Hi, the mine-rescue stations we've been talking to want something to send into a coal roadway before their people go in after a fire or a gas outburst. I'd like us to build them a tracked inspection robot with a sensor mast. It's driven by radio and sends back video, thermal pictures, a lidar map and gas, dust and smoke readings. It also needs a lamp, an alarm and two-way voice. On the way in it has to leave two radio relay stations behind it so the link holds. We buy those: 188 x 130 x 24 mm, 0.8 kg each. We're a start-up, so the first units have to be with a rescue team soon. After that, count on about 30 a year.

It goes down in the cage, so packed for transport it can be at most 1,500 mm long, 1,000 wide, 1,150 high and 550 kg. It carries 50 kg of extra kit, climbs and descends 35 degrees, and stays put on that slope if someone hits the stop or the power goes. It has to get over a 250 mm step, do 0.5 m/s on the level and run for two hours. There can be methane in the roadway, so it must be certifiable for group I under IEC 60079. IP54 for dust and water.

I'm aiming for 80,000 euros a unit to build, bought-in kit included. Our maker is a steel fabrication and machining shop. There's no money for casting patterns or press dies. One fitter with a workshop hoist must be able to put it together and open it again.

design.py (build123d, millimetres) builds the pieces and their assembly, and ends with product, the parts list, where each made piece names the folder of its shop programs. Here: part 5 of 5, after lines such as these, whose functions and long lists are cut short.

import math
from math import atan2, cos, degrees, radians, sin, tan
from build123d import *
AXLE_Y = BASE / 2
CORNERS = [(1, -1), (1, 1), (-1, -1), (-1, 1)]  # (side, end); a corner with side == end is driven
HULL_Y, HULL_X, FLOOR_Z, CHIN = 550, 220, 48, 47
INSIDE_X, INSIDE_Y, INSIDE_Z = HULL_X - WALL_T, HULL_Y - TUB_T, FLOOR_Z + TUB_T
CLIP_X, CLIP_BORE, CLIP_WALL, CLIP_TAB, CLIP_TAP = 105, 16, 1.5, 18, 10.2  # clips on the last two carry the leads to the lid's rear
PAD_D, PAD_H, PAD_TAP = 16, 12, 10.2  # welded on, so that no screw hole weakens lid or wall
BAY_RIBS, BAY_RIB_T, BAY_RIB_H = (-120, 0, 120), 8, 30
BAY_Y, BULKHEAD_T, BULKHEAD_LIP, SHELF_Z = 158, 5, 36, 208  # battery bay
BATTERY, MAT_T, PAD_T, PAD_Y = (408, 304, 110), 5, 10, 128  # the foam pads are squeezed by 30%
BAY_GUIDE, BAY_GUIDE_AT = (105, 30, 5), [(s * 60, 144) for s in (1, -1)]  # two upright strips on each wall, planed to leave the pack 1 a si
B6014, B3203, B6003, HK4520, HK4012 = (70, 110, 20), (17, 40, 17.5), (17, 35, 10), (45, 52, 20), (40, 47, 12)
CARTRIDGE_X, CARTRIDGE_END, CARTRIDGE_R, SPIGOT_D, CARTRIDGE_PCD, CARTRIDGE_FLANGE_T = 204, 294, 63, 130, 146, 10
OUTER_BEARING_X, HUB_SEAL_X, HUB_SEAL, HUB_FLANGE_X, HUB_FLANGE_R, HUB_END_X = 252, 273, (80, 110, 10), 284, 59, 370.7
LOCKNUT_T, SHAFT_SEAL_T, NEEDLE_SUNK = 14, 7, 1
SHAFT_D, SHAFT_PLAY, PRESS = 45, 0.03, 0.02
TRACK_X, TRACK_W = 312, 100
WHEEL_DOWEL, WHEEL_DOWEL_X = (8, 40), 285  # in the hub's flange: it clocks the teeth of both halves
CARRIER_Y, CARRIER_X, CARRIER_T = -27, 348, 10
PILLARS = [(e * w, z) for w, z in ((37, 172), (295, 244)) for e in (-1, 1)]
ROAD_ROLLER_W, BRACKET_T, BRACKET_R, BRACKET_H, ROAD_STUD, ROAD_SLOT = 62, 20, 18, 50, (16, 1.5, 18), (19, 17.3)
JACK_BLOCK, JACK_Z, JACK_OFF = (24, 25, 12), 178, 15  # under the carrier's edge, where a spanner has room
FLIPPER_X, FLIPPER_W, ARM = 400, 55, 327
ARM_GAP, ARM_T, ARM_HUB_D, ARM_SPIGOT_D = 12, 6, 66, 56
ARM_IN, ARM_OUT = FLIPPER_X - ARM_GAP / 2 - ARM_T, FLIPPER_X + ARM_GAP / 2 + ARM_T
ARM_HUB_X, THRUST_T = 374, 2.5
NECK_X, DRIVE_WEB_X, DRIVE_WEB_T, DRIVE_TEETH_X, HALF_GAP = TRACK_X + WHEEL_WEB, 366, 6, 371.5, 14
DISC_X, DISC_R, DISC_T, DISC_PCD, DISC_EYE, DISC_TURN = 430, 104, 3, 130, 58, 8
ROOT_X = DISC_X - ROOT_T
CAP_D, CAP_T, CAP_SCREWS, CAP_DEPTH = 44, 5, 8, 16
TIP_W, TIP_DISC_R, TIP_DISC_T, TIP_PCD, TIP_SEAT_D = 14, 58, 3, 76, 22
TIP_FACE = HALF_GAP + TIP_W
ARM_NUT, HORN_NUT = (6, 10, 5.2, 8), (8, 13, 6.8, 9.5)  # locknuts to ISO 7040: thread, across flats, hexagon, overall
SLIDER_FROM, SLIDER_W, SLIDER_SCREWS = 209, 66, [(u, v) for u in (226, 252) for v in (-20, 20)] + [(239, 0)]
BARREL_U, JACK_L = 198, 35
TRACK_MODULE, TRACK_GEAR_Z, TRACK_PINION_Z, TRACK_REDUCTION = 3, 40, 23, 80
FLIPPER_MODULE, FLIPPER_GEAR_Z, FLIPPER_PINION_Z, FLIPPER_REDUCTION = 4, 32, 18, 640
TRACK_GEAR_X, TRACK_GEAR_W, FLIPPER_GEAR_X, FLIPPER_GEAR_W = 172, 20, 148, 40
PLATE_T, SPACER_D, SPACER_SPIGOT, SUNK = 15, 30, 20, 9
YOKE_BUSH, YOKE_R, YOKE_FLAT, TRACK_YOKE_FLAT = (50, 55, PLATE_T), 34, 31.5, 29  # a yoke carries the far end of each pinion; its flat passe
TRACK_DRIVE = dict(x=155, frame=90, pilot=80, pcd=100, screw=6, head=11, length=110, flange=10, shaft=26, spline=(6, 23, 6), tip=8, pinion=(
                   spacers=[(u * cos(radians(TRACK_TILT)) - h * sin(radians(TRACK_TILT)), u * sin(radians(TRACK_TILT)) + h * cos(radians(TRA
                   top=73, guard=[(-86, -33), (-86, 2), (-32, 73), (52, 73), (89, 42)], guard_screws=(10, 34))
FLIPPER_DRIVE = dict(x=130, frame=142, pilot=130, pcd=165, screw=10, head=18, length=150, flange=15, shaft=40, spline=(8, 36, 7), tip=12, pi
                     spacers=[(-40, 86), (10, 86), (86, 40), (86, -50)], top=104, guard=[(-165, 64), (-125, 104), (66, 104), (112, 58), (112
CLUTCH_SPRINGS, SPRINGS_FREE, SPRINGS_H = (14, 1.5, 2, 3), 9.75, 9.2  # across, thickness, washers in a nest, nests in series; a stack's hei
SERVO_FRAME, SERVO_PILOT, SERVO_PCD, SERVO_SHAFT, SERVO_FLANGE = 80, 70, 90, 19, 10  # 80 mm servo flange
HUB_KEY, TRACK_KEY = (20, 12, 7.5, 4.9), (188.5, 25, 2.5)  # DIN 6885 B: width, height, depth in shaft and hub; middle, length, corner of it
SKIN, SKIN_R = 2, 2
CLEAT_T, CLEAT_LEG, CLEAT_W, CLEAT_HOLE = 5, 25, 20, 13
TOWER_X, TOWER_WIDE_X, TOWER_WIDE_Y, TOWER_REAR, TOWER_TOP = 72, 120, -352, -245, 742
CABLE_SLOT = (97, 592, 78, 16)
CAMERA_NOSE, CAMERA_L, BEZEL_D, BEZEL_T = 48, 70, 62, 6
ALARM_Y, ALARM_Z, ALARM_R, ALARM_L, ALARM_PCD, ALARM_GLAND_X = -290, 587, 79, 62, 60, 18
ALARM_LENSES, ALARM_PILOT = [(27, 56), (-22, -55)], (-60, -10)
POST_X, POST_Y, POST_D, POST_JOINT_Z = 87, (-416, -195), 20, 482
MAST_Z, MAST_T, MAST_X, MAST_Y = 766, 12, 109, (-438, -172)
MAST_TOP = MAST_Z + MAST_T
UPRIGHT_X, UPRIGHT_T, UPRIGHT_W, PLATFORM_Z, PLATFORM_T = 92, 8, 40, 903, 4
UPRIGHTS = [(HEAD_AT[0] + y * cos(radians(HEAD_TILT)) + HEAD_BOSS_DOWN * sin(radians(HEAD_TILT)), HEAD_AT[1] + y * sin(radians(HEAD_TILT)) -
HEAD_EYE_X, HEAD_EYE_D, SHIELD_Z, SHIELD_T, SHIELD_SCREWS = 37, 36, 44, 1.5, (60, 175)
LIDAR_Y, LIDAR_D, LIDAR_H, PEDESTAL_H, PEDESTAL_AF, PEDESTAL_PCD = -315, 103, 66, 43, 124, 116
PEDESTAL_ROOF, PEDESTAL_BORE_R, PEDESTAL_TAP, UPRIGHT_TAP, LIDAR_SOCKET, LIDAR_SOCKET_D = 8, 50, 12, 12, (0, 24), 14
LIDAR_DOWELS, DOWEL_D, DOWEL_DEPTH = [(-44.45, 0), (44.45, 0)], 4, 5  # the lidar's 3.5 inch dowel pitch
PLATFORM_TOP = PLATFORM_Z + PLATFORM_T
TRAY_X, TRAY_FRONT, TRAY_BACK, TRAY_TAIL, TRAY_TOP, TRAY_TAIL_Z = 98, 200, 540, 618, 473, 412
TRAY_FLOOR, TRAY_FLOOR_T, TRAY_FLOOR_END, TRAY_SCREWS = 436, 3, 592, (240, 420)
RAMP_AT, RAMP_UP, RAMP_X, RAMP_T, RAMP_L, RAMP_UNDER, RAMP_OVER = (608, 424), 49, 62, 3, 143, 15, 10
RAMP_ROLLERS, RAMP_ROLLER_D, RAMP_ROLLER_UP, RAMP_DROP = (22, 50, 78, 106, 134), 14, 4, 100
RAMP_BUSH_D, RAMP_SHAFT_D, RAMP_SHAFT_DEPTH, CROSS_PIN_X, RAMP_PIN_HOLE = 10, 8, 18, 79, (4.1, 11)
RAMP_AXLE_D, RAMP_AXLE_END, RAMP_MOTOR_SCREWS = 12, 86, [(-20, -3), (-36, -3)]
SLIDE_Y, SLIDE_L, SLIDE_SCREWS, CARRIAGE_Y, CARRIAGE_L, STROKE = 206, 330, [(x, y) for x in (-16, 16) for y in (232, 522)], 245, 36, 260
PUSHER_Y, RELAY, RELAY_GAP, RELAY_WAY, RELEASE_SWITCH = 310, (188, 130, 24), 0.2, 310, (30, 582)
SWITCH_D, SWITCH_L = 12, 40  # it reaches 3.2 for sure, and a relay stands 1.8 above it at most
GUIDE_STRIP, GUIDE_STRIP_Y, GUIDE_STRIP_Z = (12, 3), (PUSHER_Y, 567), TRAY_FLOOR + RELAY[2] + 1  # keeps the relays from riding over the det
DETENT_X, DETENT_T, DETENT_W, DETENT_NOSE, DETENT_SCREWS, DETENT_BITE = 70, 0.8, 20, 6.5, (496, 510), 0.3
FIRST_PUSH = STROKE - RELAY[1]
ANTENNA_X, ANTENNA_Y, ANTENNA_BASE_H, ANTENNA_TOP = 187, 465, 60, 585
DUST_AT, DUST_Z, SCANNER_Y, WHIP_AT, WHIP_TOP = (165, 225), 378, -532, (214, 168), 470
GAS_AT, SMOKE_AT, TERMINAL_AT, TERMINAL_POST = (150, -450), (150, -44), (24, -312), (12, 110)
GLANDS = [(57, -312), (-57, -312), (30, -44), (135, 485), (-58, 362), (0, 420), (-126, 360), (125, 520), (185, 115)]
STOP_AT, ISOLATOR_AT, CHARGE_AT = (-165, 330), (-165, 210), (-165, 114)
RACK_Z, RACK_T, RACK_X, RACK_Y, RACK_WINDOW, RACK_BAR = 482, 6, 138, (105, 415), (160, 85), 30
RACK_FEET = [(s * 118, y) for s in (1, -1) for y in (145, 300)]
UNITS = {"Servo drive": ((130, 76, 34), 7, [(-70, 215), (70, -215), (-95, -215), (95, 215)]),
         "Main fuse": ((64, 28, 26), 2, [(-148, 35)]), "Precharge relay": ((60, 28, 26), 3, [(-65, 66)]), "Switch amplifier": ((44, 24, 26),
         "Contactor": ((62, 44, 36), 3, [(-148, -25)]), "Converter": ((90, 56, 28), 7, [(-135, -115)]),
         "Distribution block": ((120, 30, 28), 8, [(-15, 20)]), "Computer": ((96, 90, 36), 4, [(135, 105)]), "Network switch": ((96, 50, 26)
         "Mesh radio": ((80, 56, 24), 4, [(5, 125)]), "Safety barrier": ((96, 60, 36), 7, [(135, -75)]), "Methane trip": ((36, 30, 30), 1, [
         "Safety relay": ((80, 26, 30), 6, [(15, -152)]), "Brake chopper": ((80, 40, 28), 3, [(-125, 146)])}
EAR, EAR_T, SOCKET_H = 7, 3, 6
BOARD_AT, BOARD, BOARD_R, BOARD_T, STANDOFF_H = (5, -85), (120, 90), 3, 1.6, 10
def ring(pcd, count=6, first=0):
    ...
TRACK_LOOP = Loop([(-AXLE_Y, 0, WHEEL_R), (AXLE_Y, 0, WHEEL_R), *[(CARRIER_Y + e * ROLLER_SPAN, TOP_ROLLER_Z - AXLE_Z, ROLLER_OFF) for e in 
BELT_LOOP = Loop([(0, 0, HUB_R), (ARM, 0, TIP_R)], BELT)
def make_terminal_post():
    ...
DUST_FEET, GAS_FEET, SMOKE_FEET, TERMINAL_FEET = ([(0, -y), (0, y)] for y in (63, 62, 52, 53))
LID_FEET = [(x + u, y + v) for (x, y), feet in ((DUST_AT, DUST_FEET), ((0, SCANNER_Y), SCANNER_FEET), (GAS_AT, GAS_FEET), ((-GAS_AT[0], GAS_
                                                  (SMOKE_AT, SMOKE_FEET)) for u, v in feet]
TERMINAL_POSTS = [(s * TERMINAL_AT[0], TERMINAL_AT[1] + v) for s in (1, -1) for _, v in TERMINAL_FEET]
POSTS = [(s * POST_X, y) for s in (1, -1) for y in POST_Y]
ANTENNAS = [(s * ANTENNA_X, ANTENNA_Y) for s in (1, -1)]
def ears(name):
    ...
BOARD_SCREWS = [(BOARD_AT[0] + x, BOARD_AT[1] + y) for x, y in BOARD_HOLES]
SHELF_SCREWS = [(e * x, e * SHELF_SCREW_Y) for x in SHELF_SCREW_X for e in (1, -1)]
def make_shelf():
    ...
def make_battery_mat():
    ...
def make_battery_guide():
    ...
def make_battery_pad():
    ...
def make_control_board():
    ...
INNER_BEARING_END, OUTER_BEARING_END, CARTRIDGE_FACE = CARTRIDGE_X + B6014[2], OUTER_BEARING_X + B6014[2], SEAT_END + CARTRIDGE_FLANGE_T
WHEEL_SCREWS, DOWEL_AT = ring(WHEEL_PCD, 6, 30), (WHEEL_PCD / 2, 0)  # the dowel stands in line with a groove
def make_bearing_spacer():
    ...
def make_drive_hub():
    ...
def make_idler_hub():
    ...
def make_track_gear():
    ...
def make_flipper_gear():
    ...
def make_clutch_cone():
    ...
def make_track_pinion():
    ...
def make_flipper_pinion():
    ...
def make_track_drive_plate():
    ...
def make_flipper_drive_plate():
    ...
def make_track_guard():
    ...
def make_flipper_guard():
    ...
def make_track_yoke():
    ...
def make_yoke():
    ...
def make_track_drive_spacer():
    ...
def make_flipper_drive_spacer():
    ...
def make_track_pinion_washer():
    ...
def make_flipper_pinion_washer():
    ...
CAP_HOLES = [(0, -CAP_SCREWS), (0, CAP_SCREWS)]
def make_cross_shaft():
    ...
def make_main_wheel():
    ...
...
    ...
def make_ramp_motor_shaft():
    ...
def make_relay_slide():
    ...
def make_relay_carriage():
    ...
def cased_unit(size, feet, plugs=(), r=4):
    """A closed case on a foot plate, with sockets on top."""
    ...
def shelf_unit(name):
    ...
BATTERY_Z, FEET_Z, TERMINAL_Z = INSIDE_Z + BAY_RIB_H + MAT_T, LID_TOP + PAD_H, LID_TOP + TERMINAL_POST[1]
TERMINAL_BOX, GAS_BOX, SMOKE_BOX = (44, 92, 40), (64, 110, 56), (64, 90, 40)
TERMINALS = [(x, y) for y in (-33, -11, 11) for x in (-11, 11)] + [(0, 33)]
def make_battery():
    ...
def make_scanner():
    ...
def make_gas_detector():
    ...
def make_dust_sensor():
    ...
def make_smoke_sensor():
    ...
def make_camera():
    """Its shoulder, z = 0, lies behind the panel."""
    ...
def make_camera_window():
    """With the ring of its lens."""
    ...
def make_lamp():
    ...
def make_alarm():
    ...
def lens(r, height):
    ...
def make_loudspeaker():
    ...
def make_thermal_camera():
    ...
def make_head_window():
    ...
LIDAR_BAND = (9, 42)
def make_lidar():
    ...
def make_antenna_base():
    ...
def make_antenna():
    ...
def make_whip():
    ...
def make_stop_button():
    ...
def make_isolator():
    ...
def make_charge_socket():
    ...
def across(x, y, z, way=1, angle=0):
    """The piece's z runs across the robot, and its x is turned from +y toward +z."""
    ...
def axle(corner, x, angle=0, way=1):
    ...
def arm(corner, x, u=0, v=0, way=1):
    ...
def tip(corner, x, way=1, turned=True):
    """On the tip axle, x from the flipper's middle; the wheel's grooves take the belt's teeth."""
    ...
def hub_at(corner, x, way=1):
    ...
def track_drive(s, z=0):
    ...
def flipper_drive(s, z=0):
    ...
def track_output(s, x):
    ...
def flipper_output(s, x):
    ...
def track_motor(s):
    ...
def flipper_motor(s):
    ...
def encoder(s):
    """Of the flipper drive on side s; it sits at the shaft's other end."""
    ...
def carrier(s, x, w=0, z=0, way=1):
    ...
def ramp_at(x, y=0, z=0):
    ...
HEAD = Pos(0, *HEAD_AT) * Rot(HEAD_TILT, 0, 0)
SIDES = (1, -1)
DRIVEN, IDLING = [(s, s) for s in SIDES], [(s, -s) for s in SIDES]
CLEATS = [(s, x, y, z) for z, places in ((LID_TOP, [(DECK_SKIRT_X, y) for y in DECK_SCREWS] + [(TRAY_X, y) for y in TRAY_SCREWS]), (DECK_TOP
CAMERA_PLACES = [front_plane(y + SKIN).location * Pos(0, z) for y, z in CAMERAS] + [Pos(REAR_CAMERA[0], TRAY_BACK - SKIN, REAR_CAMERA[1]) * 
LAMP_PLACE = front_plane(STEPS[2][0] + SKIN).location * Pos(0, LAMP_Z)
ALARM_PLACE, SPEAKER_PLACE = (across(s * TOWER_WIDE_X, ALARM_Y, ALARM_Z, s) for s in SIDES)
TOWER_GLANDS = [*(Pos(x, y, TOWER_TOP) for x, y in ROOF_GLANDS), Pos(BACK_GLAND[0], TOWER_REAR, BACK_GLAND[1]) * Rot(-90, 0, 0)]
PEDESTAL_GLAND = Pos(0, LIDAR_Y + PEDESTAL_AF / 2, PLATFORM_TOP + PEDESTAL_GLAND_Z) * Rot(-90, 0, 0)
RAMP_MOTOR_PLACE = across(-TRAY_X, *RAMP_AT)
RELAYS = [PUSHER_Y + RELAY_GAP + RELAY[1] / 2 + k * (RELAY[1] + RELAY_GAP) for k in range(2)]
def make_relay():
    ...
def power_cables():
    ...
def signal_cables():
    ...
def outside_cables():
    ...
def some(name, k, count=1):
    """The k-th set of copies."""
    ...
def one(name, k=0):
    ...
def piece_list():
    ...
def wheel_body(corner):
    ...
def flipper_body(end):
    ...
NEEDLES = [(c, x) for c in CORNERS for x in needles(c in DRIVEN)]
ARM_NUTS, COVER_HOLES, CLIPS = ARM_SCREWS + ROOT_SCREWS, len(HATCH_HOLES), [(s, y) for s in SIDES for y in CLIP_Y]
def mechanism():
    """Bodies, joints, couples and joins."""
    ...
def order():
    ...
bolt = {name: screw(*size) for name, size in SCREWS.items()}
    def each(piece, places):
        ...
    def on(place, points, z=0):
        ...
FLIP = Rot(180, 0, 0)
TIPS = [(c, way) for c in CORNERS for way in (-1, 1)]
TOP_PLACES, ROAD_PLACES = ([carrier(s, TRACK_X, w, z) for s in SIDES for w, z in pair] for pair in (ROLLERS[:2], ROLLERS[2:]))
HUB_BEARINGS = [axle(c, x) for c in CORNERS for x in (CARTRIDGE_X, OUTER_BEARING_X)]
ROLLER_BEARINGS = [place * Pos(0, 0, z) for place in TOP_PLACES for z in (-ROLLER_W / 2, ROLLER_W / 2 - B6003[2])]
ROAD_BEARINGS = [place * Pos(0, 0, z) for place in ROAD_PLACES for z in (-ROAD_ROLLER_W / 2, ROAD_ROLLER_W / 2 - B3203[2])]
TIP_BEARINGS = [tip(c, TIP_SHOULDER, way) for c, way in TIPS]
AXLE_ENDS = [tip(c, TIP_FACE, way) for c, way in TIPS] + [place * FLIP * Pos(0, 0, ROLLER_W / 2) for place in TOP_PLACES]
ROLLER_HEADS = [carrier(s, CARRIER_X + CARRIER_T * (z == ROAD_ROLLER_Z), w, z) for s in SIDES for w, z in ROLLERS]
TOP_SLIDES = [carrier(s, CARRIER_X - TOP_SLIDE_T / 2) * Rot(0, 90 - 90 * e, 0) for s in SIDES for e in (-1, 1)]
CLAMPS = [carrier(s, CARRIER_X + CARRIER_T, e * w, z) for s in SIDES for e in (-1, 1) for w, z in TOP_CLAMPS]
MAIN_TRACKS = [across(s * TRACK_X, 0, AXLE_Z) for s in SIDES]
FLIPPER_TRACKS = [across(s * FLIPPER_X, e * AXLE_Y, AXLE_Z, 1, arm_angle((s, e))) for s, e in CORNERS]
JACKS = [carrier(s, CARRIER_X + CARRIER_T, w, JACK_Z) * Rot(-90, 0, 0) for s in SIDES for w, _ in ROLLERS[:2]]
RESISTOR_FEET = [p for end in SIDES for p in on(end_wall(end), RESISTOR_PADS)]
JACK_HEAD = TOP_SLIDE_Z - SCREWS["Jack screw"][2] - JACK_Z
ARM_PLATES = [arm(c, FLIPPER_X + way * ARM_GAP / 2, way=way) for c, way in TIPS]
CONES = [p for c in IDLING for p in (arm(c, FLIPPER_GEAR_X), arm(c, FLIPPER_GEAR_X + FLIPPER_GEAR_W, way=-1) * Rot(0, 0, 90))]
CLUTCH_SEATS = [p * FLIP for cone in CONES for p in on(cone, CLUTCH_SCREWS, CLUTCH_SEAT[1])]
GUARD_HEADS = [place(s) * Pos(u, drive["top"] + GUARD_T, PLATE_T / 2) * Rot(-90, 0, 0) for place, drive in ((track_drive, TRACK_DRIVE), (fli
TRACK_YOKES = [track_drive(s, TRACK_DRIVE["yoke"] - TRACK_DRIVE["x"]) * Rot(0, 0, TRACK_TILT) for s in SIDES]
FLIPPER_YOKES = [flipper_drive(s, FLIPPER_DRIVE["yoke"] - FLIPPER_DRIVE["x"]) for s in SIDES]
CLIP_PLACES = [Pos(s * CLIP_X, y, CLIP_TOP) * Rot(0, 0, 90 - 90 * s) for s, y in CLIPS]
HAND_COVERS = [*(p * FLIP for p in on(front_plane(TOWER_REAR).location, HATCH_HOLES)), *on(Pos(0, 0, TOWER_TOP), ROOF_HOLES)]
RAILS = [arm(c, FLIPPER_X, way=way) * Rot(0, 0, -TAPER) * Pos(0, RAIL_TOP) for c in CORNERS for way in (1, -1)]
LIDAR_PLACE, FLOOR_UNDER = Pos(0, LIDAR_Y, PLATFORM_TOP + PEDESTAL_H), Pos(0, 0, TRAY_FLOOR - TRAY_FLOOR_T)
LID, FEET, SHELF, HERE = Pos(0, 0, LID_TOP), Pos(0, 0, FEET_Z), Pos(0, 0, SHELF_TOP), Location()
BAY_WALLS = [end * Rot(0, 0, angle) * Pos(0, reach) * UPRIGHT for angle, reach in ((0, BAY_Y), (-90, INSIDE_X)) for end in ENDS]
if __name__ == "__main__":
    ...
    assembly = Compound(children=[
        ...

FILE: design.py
        *each(outer_ring(B6014), HUB_BEARINGS),  # Hub bearing outer
        *each(make_bearing_spacer(), [axle(c, INNER_BEARING_END) for c in CORNERS]),  # Bearing spacer
        *each(lip_seal(*HUB_SEAL), [axle(c, HUB_SEAL_X) for c in CORNERS]),  # Hub seal
        *each(make_drive_hub(), [hub_at(c, CARTRIDGE_X) for c in DRIVEN]),  # Drive hub
        *each(make_idler_hub(), [hub_at(c, CARTRIDGE_X) for c in IDLING]),  # Idler hub
        *each(dowel(*WHEEL_DOWEL), [hub_at(c, WHEEL_DOWEL_X) * Pos(*DOWEL_AT) for c in CORNERS]),  # Wheel dowel
        *each(make_locknut(), [axle(c, (TRACK_GEAR_X if c in DRIVEN else CARTRIDGE_X) - LOCKNUT_T) for c in CORNERS]),  # Locknut
        *each(plain_ring(*HK4520), [axle(c, x) for c, x in NEEDLES]),  # Needle bearing
        *each(lip_seal(SHAFT_D - SHAFT_PLAY, 55, SHAFT_SEAL_T), [axle(c, HUB_END_X - SHAFT_SEAL_T) for c in CORNERS]),  # Shaft seal
        *each(make_track_gear(), [hub_at(c, TRACK_GEAR_X) for c in DRIVEN]),  # Track gear
        *each(parallel_key(HUB_KEY, TRACK_KEY[1], rounded=False), [hub_at(c, TRACK_KEY[0]) * Pos(B6014[0] / 2 - HUB_KEY[2], 0) for c in DRIVEN]),  # Hub key
        *each(make_cross_shaft(), [arm(c, 0) for c in IDLING]),  # Cross shaft
        *each(make_flipper_gear(), [arm(c, FLIPPER_GEAR_X) for c in IDLING]),  # Flipper gear
        *each(make_clutch_cone(), CONES),  # Clutch cone
        *each(make_clutch_springs(), CLUTCH_SEATS),  # Clutch springs
        *each(bolt["Clutch screw"], [p * Pos(0, 0, SPRINGS_H) for p in CLUTCH_SEATS]),  # Clutch screw
        *each(make_arm_encoder(), [encoder(s) for s in SIDES]),  # Arm encoder
        *each(make_encoder_rotor(), [encoder(s) for s in SIDES]),  # Encoder rotor
        *each(bolt["Collar screw"], [encoder(s) * COLLAR_SCREW for s in SIDES]),  # Collar screw
        *each(make_track_drive_plate(), [track_drive(s) for s in SIDES]),  # Track drive plate
        *each(make_track_drive_spacer(), [p for s in SIDES for p in on(track_drive(s, PLATE_T), TRACK_DRIVE["spacers"])]),  # Track drive spacer
        *each(make_track_yoke(), TRACK_YOKES),  # Track yoke
        *each(plain_ring(*HK4012), TRACK_YOKES),  # Pinion bearing
        *each(make_track_guard(), [track_drive(s) for s in SIDES]),  # Track guard
        *each(bolt["Track mount screw"], [p * FLIP for s in SIDES for p in on(track_drive(s), TRACK_DRIVE["spacers"])]),  # Track mount screw
        *each(reducer(TRACK_DRIVE), [track_drive(s) for s in SIDES]),  # Track reducer
        *each(reducer_input(TRACK_DRIVE), [track_motor(s) for s in SIDES]),  # Track reducer input
        *each(reducer_output(TRACK_DRIVE), [track_output(s, TRACK_DRIVE["x"]) for s in SIDES]),  # Track reducer output
        *each(bolt["Track reducer screw"], [p for s in SIDES for p in on(track_drive(s, PLATE_T - SUNK), ring(TRACK_DRIVE["pcd"], 4, 45))]),  # Track reducer screw
        *each(make_track_pinion(), [track_output(s, TRACK_DRIVE["pinion"][0]) for s in SIDES]),  # Track pinion
        *each(make_track_pinion_washer(), [track_output(s, sum(TRACK_DRIVE["pinion"])) for s in SIDES]),  # Track pinion washer
        *each(bolt["Track pinion screw"], [track_output(s, sum(TRACK_DRIVE["pinion"]) + TRACK_DRIVE["washer"][1]) for s in SIDES]),  # Track pinion screw
        *each(servo(TRACK_DRIVE["motor"]), [track_motor(s) for s in SIDES]),  # Track motor
        *each(servo_rotor(), [track_motor(s) for s in SIDES]),  # Track rotor
        *each(make_flipper_drive_plate(), [flipper_drive(s) for s in SIDES]),  # Flipper drive plate
        *each(make_flipper_drive_spacer(), [p for s in SIDES for p in on(flipper_drive(s, PLATE_T), FLIPPER_DRIVE["spacers"])]),  # Flipper drive spacer
        *each(make_yoke(), FLIPPER_YOKES),  # Yoke
        *each(plain_ring(YOKE_BUSH[0], YOKE_BUSH[1] + 2 * PRESS, YOKE_BUSH[2]), FLIPPER_YOKES),  # Yoke bush
        *each(make_flipper_guard(), [flipper_drive(s) for s in SIDES]),  # Flipper guard
        *each(bolt["Guard screw"], GUARD_HEADS + [p * Pos(-CLIP_TAB, 0, 0.1 - CLIP_WALL) * FLIP for p in CLIP_PLACES]),  # Guard screw
        *each(bolt["Flipper mount screw"], [p * FLIP for s in SIDES for p in on(flipper_drive(s), FLIPPER_DRIVE["spacers"])]),  # Flipper mount screw
        *each(reducer(FLIPPER_DRIVE), [flipper_drive(s) for s in SIDES]),  # Flipper reducer
        *each(reducer_input(FLIPPER_DRIVE), [flipper_motor(s) for s in SIDES]),  # Flipper reducer input
        *each(reducer_output(FLIPPER_DRIVE), [flipper_output(s, FLIPPER_DRIVE["x"]) for s in SIDES]),  # Flipper reducer output
        *each(bolt["Flipper reducer screw"], [p for s in SIDES for p in on(flipper_drive(s, PLATE_T - SUNK), ring(FLIPPER_DRIVE["pcd"], 4, 45))]),  # Flipper reducer screw
        *each(make_flipper_pinion(), [flipper_output(s, FLIPPER_DRIVE["pinion"][0]) for s in SIDES]),  # Flipper pinion
        *each(make_flipper_pinion_washer(), [flipper_output(s, sum(FLIPPER_DRIVE["pinion"])) for s in SIDES]),  # Flipper pinion washer
        *each(bolt["Flipper pinion screw"], [flipper_output(s, sum(FLIPPER_DRIVE["pinion"]) + FLIPPER_DRIVE["washer"][1]) for s in SIDES]),  # Flipper pinion screw
        *each(servo(FLIPPER_DRIVE["motor"]), [flipper_motor(s) for s in SIDES]),  # Flipper motor
        *each(servo_rotor(), [flipper_motor(s) for s in SIDES]),  # Flipper rotor
        *each(bolt["Motor screw"], [p * FLIP for motor in (track_motor, flipper_motor) for s in SIDES for p in on(motor(s), ring(SERVO_PCD, 4, 45), -SERVO_FLANGE)]),  # Motor screw
        *each(make_main_wheel(), [hub_at(c, TRACK_X, way) for c in CORNERS for way in (-1, 1)]),  # Main wheel
        *each(make_main_track(), MAIN_TRACKS),  # Main track
        *each(cord_ply(TRACK_LOOP), MAIN_TRACKS),  # Main track cords
        *each(make_flipper_drive_wheel(), [hub_at(c, NECK_X) for c in CORNERS]),  # Flipper drive wheel
        *each(bolt["Wheel screw"], [p for c in CORNERS for p in on(hub_at(c, DRIVE_WEB_X), WHEEL_SCREWS)]),  # Wheel screw
        *each(make_carrier(), [carrier(s, CARRIER_X) for s in SIDES]),  # Carrier
        *each(make_carrier_pillar(), [carrier(s, HULL_X, w, z) for s in SIDES for w, z in PILLARS]),  # Carrier pillar
        *each(make_jack_block(), JACKS),  # Jack block
        *each(bolt["Jack screw"], [p * Pos(0, JACK_OFF, JACK_HEAD) * FLIP for p in JACKS]),  # Jack screw
        *each(nut(8, 13, 6.8), [p * Pos(0, JACK_OFF, 0) * FLIP for p in JACKS]),  # Jack nut
        *each(make_roller(), TOP_PLACES),  # Roller
        *each(make_road_roller(), ROAD_PLACES),  # Road roller
        *each(make_roller_bracket(), [p * Pos(0, 0, HULL_X - TRACK_X) for p in ROAD_PLACES]),  # Roller bracket
        *each(make_roller_spacer(), [p * Pos(0, 0, ROAD_ROLLER_W / 2) for p in ROAD_PLACES]),  # Roller spacer
        *each(make_roller_sleeve(), [p * Pos(0, 0, B3203[2] - ROAD_ROLLER_W / 2) for p in ROAD_PLACES]),  # Roller sleeve
        *each(make_roller_axle(), ROAD_PLACES),  # Roller axle
        *each(make_top_axle(), TOP_PLACES),  # Top axle
        *each(make_top_slide(), TOP_SLIDES),  # Top slide
        *each(plain_ring(8.4, 16, 1.6), CLAMPS),  # Clamp washer
        *each(bolt["Clamp screw"], [p * Pos(0, 0, 1.6) for p in CLAMPS]),  # Clamp screw
        *each(inner_ring(B6003), ROLLER_BEARINGS),  # Roller bearing inner
        *each(outer_ring(B6003), ROLLER_BEARINGS),  # Roller bearing outer
        *each(inner_ring(B3203), ROAD_BEARINGS),  # Road bearing inner
        *each(outer_ring(B3203), ROAD_BEARINGS),  # Road bearing outer
        *each(make_axle_screw(), AXLE_ENDS + ROLLER_HEADS),  # Axle screw
        *each(bolt["Carrier screw"], [carrier(s, CARRIER_X + CARRIER_T, w, z) for s in SIDES for w, z in PILLARS]),  # Carrier screw
        *each(make_thrust_washer(), [arm(c, ARM_HUB_X - THRUST_T) for c in CORNERS] + [arm(c, FLIPPER_GEAR_X + FLIPPER_GEAR_W) for c in IDLING]),  # Thrust washer
        *each(make_arm_hub(), [arm(c, ARM_HUB_X) for c in CORNERS]),  # Arm hub
        *each(make_arm_root(), [arm(c, ROOT_X) for c in CORNERS]),  # Arm root
        *each(make_arm_packer(), [arm(c, ARM_OUT) for c in CORNERS]),  # Arm packer
        *each(make_arm_plate(), ARM_PLATES),  # Arm plate
        *each(bolt["Root screw"], [arm(c, DISC_X, u, v) for c in CORNERS for u, v in ROOT_SCREWS]),  # Root screw
        *each(bolt["Horn screw"], [arm(c, DISC_X, u, v) for c in CORNERS for u, v in HORN_SCREWS]),  # Horn screw
        *each(insert_nut(*HORN_NUT), [arm(c, ARM_IN, u, v, -1) for c in CORNERS for u, v in HORN_SCREWS]),  # Horn nut
        *each(make_slide_rail(), RAILS),  # Slide rail
        *each(make_rail_sleeve(), [arm(c, ARM_IN + ARM_T, u, v) for c in CORNERS for u, v in RAIL_SLEEVES]),  # Rail sleeve
        *each(make_horn_sleeve(), [arm(c, ARM_IN + ARM_T, u, v) for c in CORNERS for u, v in HORN_SCREWS]),  # Horn sleeve
        *each(bolt["Arm screw"], [arm(c, ARM_OUT, u, v) for c in CORNERS for u, v in ARM_SCREWS]),  # Arm screw
        *each(insert_nut(*ARM_NUT), [arm(c, ARM_IN, u, v, -1) for c in CORNERS for u, v in ARM_NUTS]),  # Arm nut
        *each(make_tip_slider(), [arm(c, FLIPPER_X) for c in CORNERS]),  # Tip slider
        *each(make_barrel_nut(), [arm(c, FLIPPER_X, BARREL_U) for c in CORNERS]),  # Barrel nut
        *each(bolt["Tension screw"], [arm(c, FLIPPER_X, SLIDER_FROM - JACK_L) * Rot(0, -90, 0) * Rot(0, 0, 90) for c in CORNERS]),  # Tension screw
        *each(make_tip_axle(), [tip(c, 0) for c in CORNERS]),  # Tip axle
        *each(inner_ring(B3203), TIP_BEARINGS),  # Tip bearing inner
        *each(outer_ring(B3203), TIP_BEARINGS),  # Tip bearing outer
        *each(make_tip_wheel(), [tip(c, HALF_GAP, way) for c, way in TIPS]),  # Tip wheel
        *each(make_tip_disc(), [tip(c, TIP_FACE, way) for c, way in TIPS]),  # Tip disc
        *each(bolt["Tip disc screw"], [p for c, way in TIPS for p in on(tip(c, TIP_FACE + TIP_DISC_T, way), ring(TIP_PCD))]),  # Tip disc screw
        *each(make_hub_disc(), [arm(c, DISC_X) * Rot(0, 0, DISC_TURN) for c in CORNERS]),  # Hub disc
        *each(bolt["Disc screw"], [arm(c, DISC_X + DISC_T, u, v) for c in CORNERS for u, v in DISC_SCREWS]),  # Disc screw
        *each(make_shaft_cap(), [arm(c, DISC_X) for c in CORNERS]),  # Shaft cap
        *each(bolt["Cap screw"], [arm(c, DISC_X + CAP_T, u, v) for c in CORNERS for u, v in CAP_HOLES]),  # Cap screw
        *each(make_flipper_track(), FLIPPER_TRACKS),  # Flipper track
        *each(cord_ply(BELT_LOOP), FLIPPER_TRACKS),  # Flipper track cords
        *each(make_battery_mat(), [Pos(x, 0, BATTERY_Z - MAT_T) for x in BAY_RIBS]),  # Battery mat
        *each(make_battery_guide(), [p * Rot(0, 0, 90) for wall in BAY_WALLS for p in on(wall, BAY_GUIDE_AT)]),  # Battery guide
        Pos(0, 0, BATTERY_Z) * make_battery(),  # Battery-1
        *each(make_battery_pad(), on(HERE, [(0, -PAD_Y), (0, PAD_Y)], SHELF_Z - PAD_T)),  # Battery pad
        Pos(0, 0, SHELF_Z) * make_shelf(),  # Shelf-1
        *each(bolt["Shelf screw"], on(SHELF, SHELF_SCREWS)),  # Shelf screw
        *each(shelf_unit("Servo drive"), on(SHELF, UNITS["Servo drive"][2])),  # Servo drive
        *each(shelf_unit("Main fuse"), on(SHELF, UNITS["Main fuse"][2])),  # Main fuse
        *each(shelf_unit("Precharge relay"), on(SHELF, UNITS["Precharge relay"][2])),  # Precharge relay
        *each(shelf_unit("Switch amplifier"), on(SHELF, UNITS["Switch amplifier"][2])),  # Switch amplifier
        *each(shelf_unit("Contactor"), on(SHELF, UNITS["Contactor"][2])),  # Contactor
        *each(shelf_unit("Converter"), on(SHELF, UNITS["Converter"][2])),  # Converter
        *each(shelf_unit("Distribution block"), on(SHELF, UNITS["Distribution block"][2])),  # Distribution block
        *each(shelf_unit("Computer"), on(SHELF, UNITS["Computer"][2])),  # Computer
        *each(shelf_unit("Network switch"), on(SHELF, UNITS["Network switch"][2])),  # Network switch
        *each(shelf_unit("Mesh radio"), on(SHELF, UNITS["Mesh radio"][2])),  # Mesh radio
        *each(shelf_unit("Safety barrier"), on(SHELF, UNITS["Safety barrier"][2])),  # Safety barrier
        *each(shelf_unit("Methane trip"), on(SHELF, UNITS["Methane trip"][2])),  # Methane trip
        *each(shelf_unit("Safety relay"), on(SHELF, UNITS["Safety relay"][2])),  # Safety relay
        *each(shelf_unit("Brake chopper"), on(SHELF, UNITS["Brake chopper"][2])),  # Brake chopper
        *each(bolt["Unit screw"], on(SHELF, [p for name in UNITS for p in ears(name)], EAR_T) + on(FEET, LID_FEET, EAR_T) + on(HERE, TERMINAL_POSTS, TERMINAL_Z + EAR_T) + on(HEAD, [(0, y) for y in SHIELD_SCREWS], SHIELD_Z + SHIELD_T)
              + [p * Pos(0, 0, PAD_H + EAR_T) for p in RESISTOR_FEET]),  # Unit screw
        *each(make_standoff(), on(SHELF, BOARD_SCREWS)),  # Standoff
        SHELF * Pos(*BOARD_AT, STANDOFF_H) * make_control_board(),  # Control board-1
        *each(bolt["Board screw"], on(SHELF, BOARD_SCREWS, STANDOFF_H + BOARD_T)),  # Board screw
        *each(make_gland(), on(LID, GLANDS)),  # Gland
        LID * Pos(*STOP_AT) * make_stop_button(),  # Stop button-1
        LID * Pos(*ISOLATOR_AT) * make_isolator(),  # Isolator-1
        LID * Pos(*CHARGE_AT) * make_charge_socket(),  # Charge socket-1
        *each(make_antenna_base(), on(LID, ANTENNAS)),  # Antenna base
        *each(make_antenna(), on(LID, ANTENNAS, ANTENNA_BASE_H)),  # Antenna
        LID * Pos(*WHIP_AT) * make_whip(),  # Whip antenna-1
        FEET * Pos(*DUST_AT) * make_dust_sensor(),  # Dust sensor-1
        FEET * Pos(*SMOKE_AT) * make_smoke_sensor(),  # Smoke sensor-1
        FEET * Pos(0, SCANNER_Y) * make_scanner(),  # Range scanner-1
        *each(make_gas_detector(), on(FEET, [(s * GAS_AT[0], GAS_AT[1]) for s in SIDES])),  # Gas detector
        *each(make_terminal_post(), on(LID, TERMINAL_POSTS)),  # Terminal post
        *each(cased_unit(TERMINAL_BOX, TERMINAL_FEET, TERMINALS), on(HERE, [(s * TERMINAL_AT[0], TERMINAL_AT[1]) for s in SIDES], TERMINAL_Z)),  # Terminal box
        *each(make_cleat(), [Pos(s * (x - SKIN), y, z) * Rot(0, 0, 90 + 90 * s) for s, x, y, z in CLEATS] + [encoder(s) * Pos(INSIDE_Y - AXLE_Y, 0) * Rot(0, 90, 0) * FLIP for s in SIDES]),  # Cleat
        *each(bolt["Cover screw"], [across(s * x, y, z + CLEAT_HOLE, s) for s, x, y, z in CLEATS] + [p * Pos(0, 0, SKIN) for p in HAND_COVERS] + [encoder(s) * Pos(TETHER_R, 0, TETHER_T) for s in SIDES]),  # Cover screw
        HERE * make_deck_cover(),  # Deck cover-1
        HERE * make_deck_front(),  # Deck front-1
        HERE * make_deck_back(),  # Deck back-1
        HERE * make_nose_block(),  # Nose block-1
        HERE * make_tower_steps(),  # Tower steps-1
        HERE * make_left_tower_side(),  # Left tower side-1
        HERE * make_right_tower_side(),  # Right tower side-1
        HERE * make_tower_back(),  # Tower back-1
        *each(make_clinch_nut(), [p * Pos(0, 0, -SKIN) * FLIP for p in HAND_COVERS]),  # Clinch nut
        front_plane(TOWER_REAR + SKIN).location * make_tower_hatch(),  # Tower hatch-1
        Pos(0, 0, TOWER_TOP) * make_roof_cover(),  # Roof cover-1
        *each(make_slot_grommet(), on(front_plane(TOWER_WIDE_Y).location, [(s * CABLE_SLOT[0], CABLE_SLOT[1]) for s in SIDES])),  # Slot grommet
        *each(make_tower_gland(), TOWER_GLANDS + [PEDESTAL_GLAND]),  # Tower gland
        *each(nut(12, 18, 6), [p * Pos(0, 0, -SKIN) * FLIP for p in TOWER_GLANDS]),  # Gland nut
        HERE * make_spine_cover(),  # Spine cover-1
        *each(make_camera(), CAMERA_PLACES),  # Camera
        *each(make_camera_window(), [p * Pos(0, 0, SKIN + BEZEL_T - 6) for p in CAMERA_PLACES]),  # Camera window
        *each(make_bezel(), [p * Pos(0, 0, SKIN) for p in CAMERA_PLACES]),  # Bezel
        LAMP_PLACE * make_lamp(),  # Lamp-1
        LAMP_PLACE * turned([(0, 21), (41, 21), (41, 24), (0, 24)]),  # Lamp glass-1
        *each(bolt["Lamp screw"], on(LAMP_PLACE, LAMP_HOLES, SKIN)),  # Lamp screw

        ALARM_PLACE * make_alarm(),  # Alarm-1
        *each(lens(12, 20), on(ALARM_PLACE, ALARM_LENSES, ALARM_L)),  # Alarm lens
        ALARM_PLACE * Pos(*ALARM_PILOT, ALARM_L) * lens(8, 6),  # Alarm pilot-1
        SPEAKER_PLACE * make_loudspeaker(),  # Loudspeaker-1
        *each(bolt["Alarm screw"], [p * FLIP for place in (ALARM_PLACE, SPEAKER_PLACE) for p in on(place, ALARM_HOLES, -SKIN)]),  # Alarm screw
        *each(make_post_foot(), [p * Rot(0, 0, 90) for p in on(LID, POSTS)]),  # Post foot
        *each(make_rack_foot(), on(LID, RACK_FEET)),  # Rack foot
        Pos(0, 0, RACK_Z) * make_rack(),  # Rack-1
        *each(make_post(), on(HERE, POSTS, POST_JOINT_Z)),  # Post
        Pos(0, 0, MAST_Z) * make_mast_plate(),  # Mast plate-1
        *each(make_post_socket(), on(HERE, POSTS, MAST_Z)),  # Post socket
        *each(bolt["Mast screw"], on(HERE, POSTS, MAST_TOP) + on(HERE, RACK_FEET, RACK_Z + RACK_T)),  # Mast screw
        *each(make_front_upright(), on(HERE, PLATFORM_SCREWS[::2], MAST_TOP)),  # Front upright
        *each(make_rear_upright(), on(HERE, PLATFORM_SCREWS[1::2], MAST_TOP)),  # Rear upright
        HEAD * make_thermal_camera(),  # Thermal camera-1
        HEAD * front_plane(0).location * Pos(-HEAD_EYE_X, -4) * make_head_window(),  # Thermal window-1
        HEAD * front_plane(0).location * Pos(HEAD_EYE_X, -4) * make_head_window(),  # Head glass-1
        HEAD * make_camera_shield(),  # Camera shield-1
        *each(bolt["Head screw"], [across(s * (UPRIGHT_X + UPRIGHT_T), y, z, s) for s in SIDES for y, z in UPRIGHTS]),  # Head screw
        Pos(0, 0, PLATFORM_Z) * make_platform(),  # Platform-1
        *each(bolt["Platform screw"], on(HERE, PLATFORM_SCREWS, PLATFORM_TOP)),  # Platform screw
        Pos(0, LIDAR_Y, PLATFORM_TOP) * make_pedestal(),  # Pedestal-1
        *each(bolt["Pedestal screw"], [p * FLIP for p in on(Pos(0, LIDAR_Y, PLATFORM_Z), PEDESTAL_SCREWS)]),  # Pedestal screw
        *each(dowel(DOWEL_D, 2 * DOWEL_DEPTH), on(LIDAR_PLACE, LIDAR_DOWELS, -DOWEL_DEPTH)),  # Lidar dowel
        LIDAR_PLACE * make_lidar(),  # Lidar-1
        LIDAR_PLACE * Pos(0, 0, LIDAR_BAND[0]) * plain_ring(LIDAR_D - 8, LIDAR_D - 1, LIDAR_BAND[1]),  # Lidar window-1
        LIDAR_PLACE * Pos(0, 0, -PEDESTAL_ROOF) * FLIP * bolt["Lidar screw"],  # Lidar screw-1
        HERE * make_tray(),  # Tray-1
        HERE * make_tray_cheek(),  # Tray cheek-1
        FLOOR_UNDER * make_tray_floor(),  # Tray floor-1
        HERE * make_tray_back(),  # Tray back-1
        *each(make_guide_strip(), on(HERE, [(s * (TRAY_X - SKIN - GUIDE_STRIP[0] / 2), GUIDE_STRIP_Y[0]) for s in SIDES], GUIDE_STRIP_Z)),  # Guide strip
        FLOOR_UNDER * make_relay_slide(),  # Relay slide-1
        FLOOR_UNDER * make_relay_carriage(),  # Relay carriage-1
        *each(bolt["Slide screw"], on(HERE, SLIDE_SCREWS + LEAF_SCREWS, TRAY_FLOOR)),  # Slide screw
        *each(make_detent(), on(FLOOR_UNDER, [(s * DETENT_X, 0) for s in SIDES])),  # Detent
        *each(insert_nut(3, 5.5, 2.4, 4), [p * FLIP for p in on(FLOOR_UNDER, LEAF_SCREWS, -DETENT_T)]),  # Detent nut
        Pos(0, 0, PUSHER_Z) * make_pusher(),  # Pusher-1
        *each(bolt["Pusher screw"], on(HERE, PUSHER_SCREWS, PUSHER_Z + PUSHER_T)),  # Pusher screw
        *each(make_relay(), [Pos(0, y, TRAY_FLOOR) for y in RELAYS]),  # Relay
        Pos(*RELEASE_SWITCH, TRAY_FLOOR - 0.5) * make_proximity_switch(),  # Release switch-1
        FLOOR_UNDER * Pos(*RELEASE_SWITCH) * FLIP * nut(SWITCH_D, 18, 6),  # Switch nut-1
        ramp_at(0) * make_ramp(),  # Ramp-1
        across(0, *RAMP_AT, 1, RAMP_UP) * make_ramp_axle(),  # Ramp axle-1
        *each(make_ramp_roller(), [ramp_at(0, y, RAMP_ROLLER_UP) * Rot(0, 90, 0) for y in RAMP_ROLLERS]),  # Ramp roller
        *each(turned([(0, 0), (2, 0, 0.3), (2, 9), (2.04, 9), (2.04, 12, 0.3), (0, 12)]), [ramp_at(s * (RAMP_X - 12), y, RAMP_ROLLER_UP) * Rot(0, 90 * s, 0) for s in SIDES for y in RAMP_ROLLERS]),  # Roller pin
        across(TRAY_X - SKIN, *RAMP_AT) * turned([(4, -1), (7.5, -1), (7.5, 0), (5, 0), (5, 3), (4, 3)]),  # Ramp bush-1
        RAMP_MOTOR_PLACE * make_ramp_motor(),  # Ramp motor-1
        RAMP_MOTOR_PLACE * Rot(0, 0, RAMP_UP) * make_ramp_motor_shaft(),  # Ramp motor shaft-1
        *each(bolt["Motor mount screw"], on(RAMP_MOTOR_PLACE, RAMP_MOTOR_SCREWS, SKIN)),  # Motor mount screw
        ramp_at(-CROSS_PIN_X, -RAMP_AXLE_D / 2) * Rot(-90, 0, 0) * plain_ring(1.9, 3.08, RAMP_AXLE_D),  # Cross pin-1
    ])

    bodies, joints, couples, joins = mechanism()
    TRACK_RATIO, FLIPPER_RATIO = TRACK_REDUCTION * TRACK_GEAR_Z / TRACK_PINION_Z, FLIPPER_REDUCTION * FLIPPER_GEAR_Z / FLIPPER_PINION_Z
    TRACK_MOTOR_SPEED, FLIPPER_MOTOR_SPEED = 5600 * 6, 3000 * 6  # degrees a second

    product = {
        "name": "Tracked mine scout with four flippers",
        "yearly": 30,
        "pieces": piece_list(),
        "bodies": bodies,
        "joins": joins,
        "joints": joints,
        "couples": couples,
        "bends": [[leaf, relay] for leaf in some("Detent", 0, 2) for relay in some("Relay", 0, 2)],
        "stops": [{"joint": "pusher", "at": at, "between": ["Relay carriage-1", "Relay slide-1"]} for at in (0, STROKE)],
        "rolls": {"along": [0, -1, 0], "wheels": [[wheel_body(c), one("Main wheel", 2 * CORNERS.index(c))] for c in DRIVEN]},
        # Flippers: 1.53 N m x 1138 x 0.8 gives 1390, which the servo drive limits for the reducer's sake; raising robot and payload on scrubbing tips asks 1045.
        #   In a landing the clutch in the gear slips at 1650 N m on the arms, which is 930 at the reducer; the arm encoder keeps the angle.
        "drives": [*({"joint": wheel_body((s, s)), "by": [one("Track motor", n), one("Track rotor", n)], "rated": 276, "peak": 300, "speed": round(TRACK_MOTOR_SPEED / TRACK_RATIO), "brake": True} for n, s in enumerate(SIDES)),
                   *({"joint": flipper_body(-s), "by": [one("Flipper motor", n), one("Flipper rotor", n)], "rated": 1080, "peak": 1300, "speed": int(FLIPPER_MOTOR_SPEED / FLIPPER_RATIO), "brake": True} for n, s in enumerate(SIDES)),
                   {"joint": "ramp", "by": ["Ramp motor-1", "Ramp motor shaft-1"], "rated": 5, "peak": 7, "speed": 30, "brake": True},
                   {"joint": "pusher", "by": ["Relay slide-1", "Relay carriage-1"], "rated": 150, "peak": 200, "speed": 30}],
        "tools": [{"on": "Rack-1", "at": [0, sum(RACK_Y) / 2, RACK_Z + RACK_T], "payload_kg": 50}],
        # 48 V, 100 A: battery plus > main fuse > isolator > contactor > distribution block; battery minus > block (7 mm cores).
        #   The precharge relay bridges the contactor through 22 ohm; the contactor closes once the drives report 44 V.
        #   Block, a 40 A fuse each > four servo drives (8 mm, 35 A) > each motor with its brake (orange) and absolute encoder (green); arm encoders (green) > flipper drives.
        #   Motor leads have thin-wall cores for 105 C and a pair for the brake: 3 x 4 mm2 in 10 mm to the tracks, 3 x 2.5 mm2 in 8 mm to the flippers.
        #   Block, 30 A > brake chopper > two resistors of 5 ohm on the end walls: 1.4 kW at 60 V, when the pack is full or cut off; a 35 degree descent at full speed returns 0.92.
        #   The pack's own trip loop (intrinsically safe, blue) > methane trip: gas in the hull opens the disconnect inside the pack's case, and all else is dead. Grey hose: pack's relief port > breather.
        # 24 V, 10 A: converter, fed ahead of the contactor > control board J1, computer, network switch, safety barrier, safety relay's contacts; radio by PoE, coaxial leads to the three antennas.
        #   Stop chain: the stop button (J3) feeds the coils of safety relay (J5), contactor (J4) and precharge relay (J12), and both dispenser bridges. The safety relay's four contacts (yellow) are the
        #   only supply of the drives' brake outputs and safe-torque-off inputs: when the chain opens, all six motors lose their torque and the four brakes fall in, with no software in the way.
        #   Board J2 CAN and 24 V for their logic > the four drives > computer; J6 relay slide and J7 ramp motor, each with its encoder (both flameproof, black leads),
        #   J8 switch amplifier > release switch (blue), J9 battery management, J10 computer. J1, J3, J8 and J12 each take only their own lead; J2 and J9 have TVS arrays.
        #   Release: ramp level, push to 130 (the second relay: 260) by the slide's encoder, ramp fully down, wait 3 s; the release switch, covered and then uncovered, shows that the relay has gone; ramp up.
        # 12 V intrinsically safe, five isolated channels of 2 A with Ethernet (blue): barrier > smoke sensor, dust sensor, rear camera, and one channel to each terminal box (22 W each).
        #   Left box: gas detector, lower camera, thermal camera, and on its switched outputs lamp, sounder and alarm lights. Right box: gas detector, range scanner, upper camera, lidar, network loudspeaker.
        "cables": power_cables() + signal_cables() + outside_cables(),
        "order": order(),
        "show": [{"move": {"front flippers": -62, "rear flippers": -50}, "seconds": 1.3, "light": True}, {"move": {"roll": 500}, "seconds": 1.5},
                 {"move": {"ramp": -RAMP_UP, "front flippers": 20}, "seconds": 1}, {"move": {"pusher": FIRST_PUSH, "relay 1": FIRST_PUSH, "relay 2": FIRST_PUSH}, "seconds": 1}, {"move": {"front flippers": 100, "rear flippers": 110}, "seconds": 1.5}],
        "spec": {"grams": 475000, "volts": 48, "watts": 2400, "ip": 54, "run_hours": 2},
    }
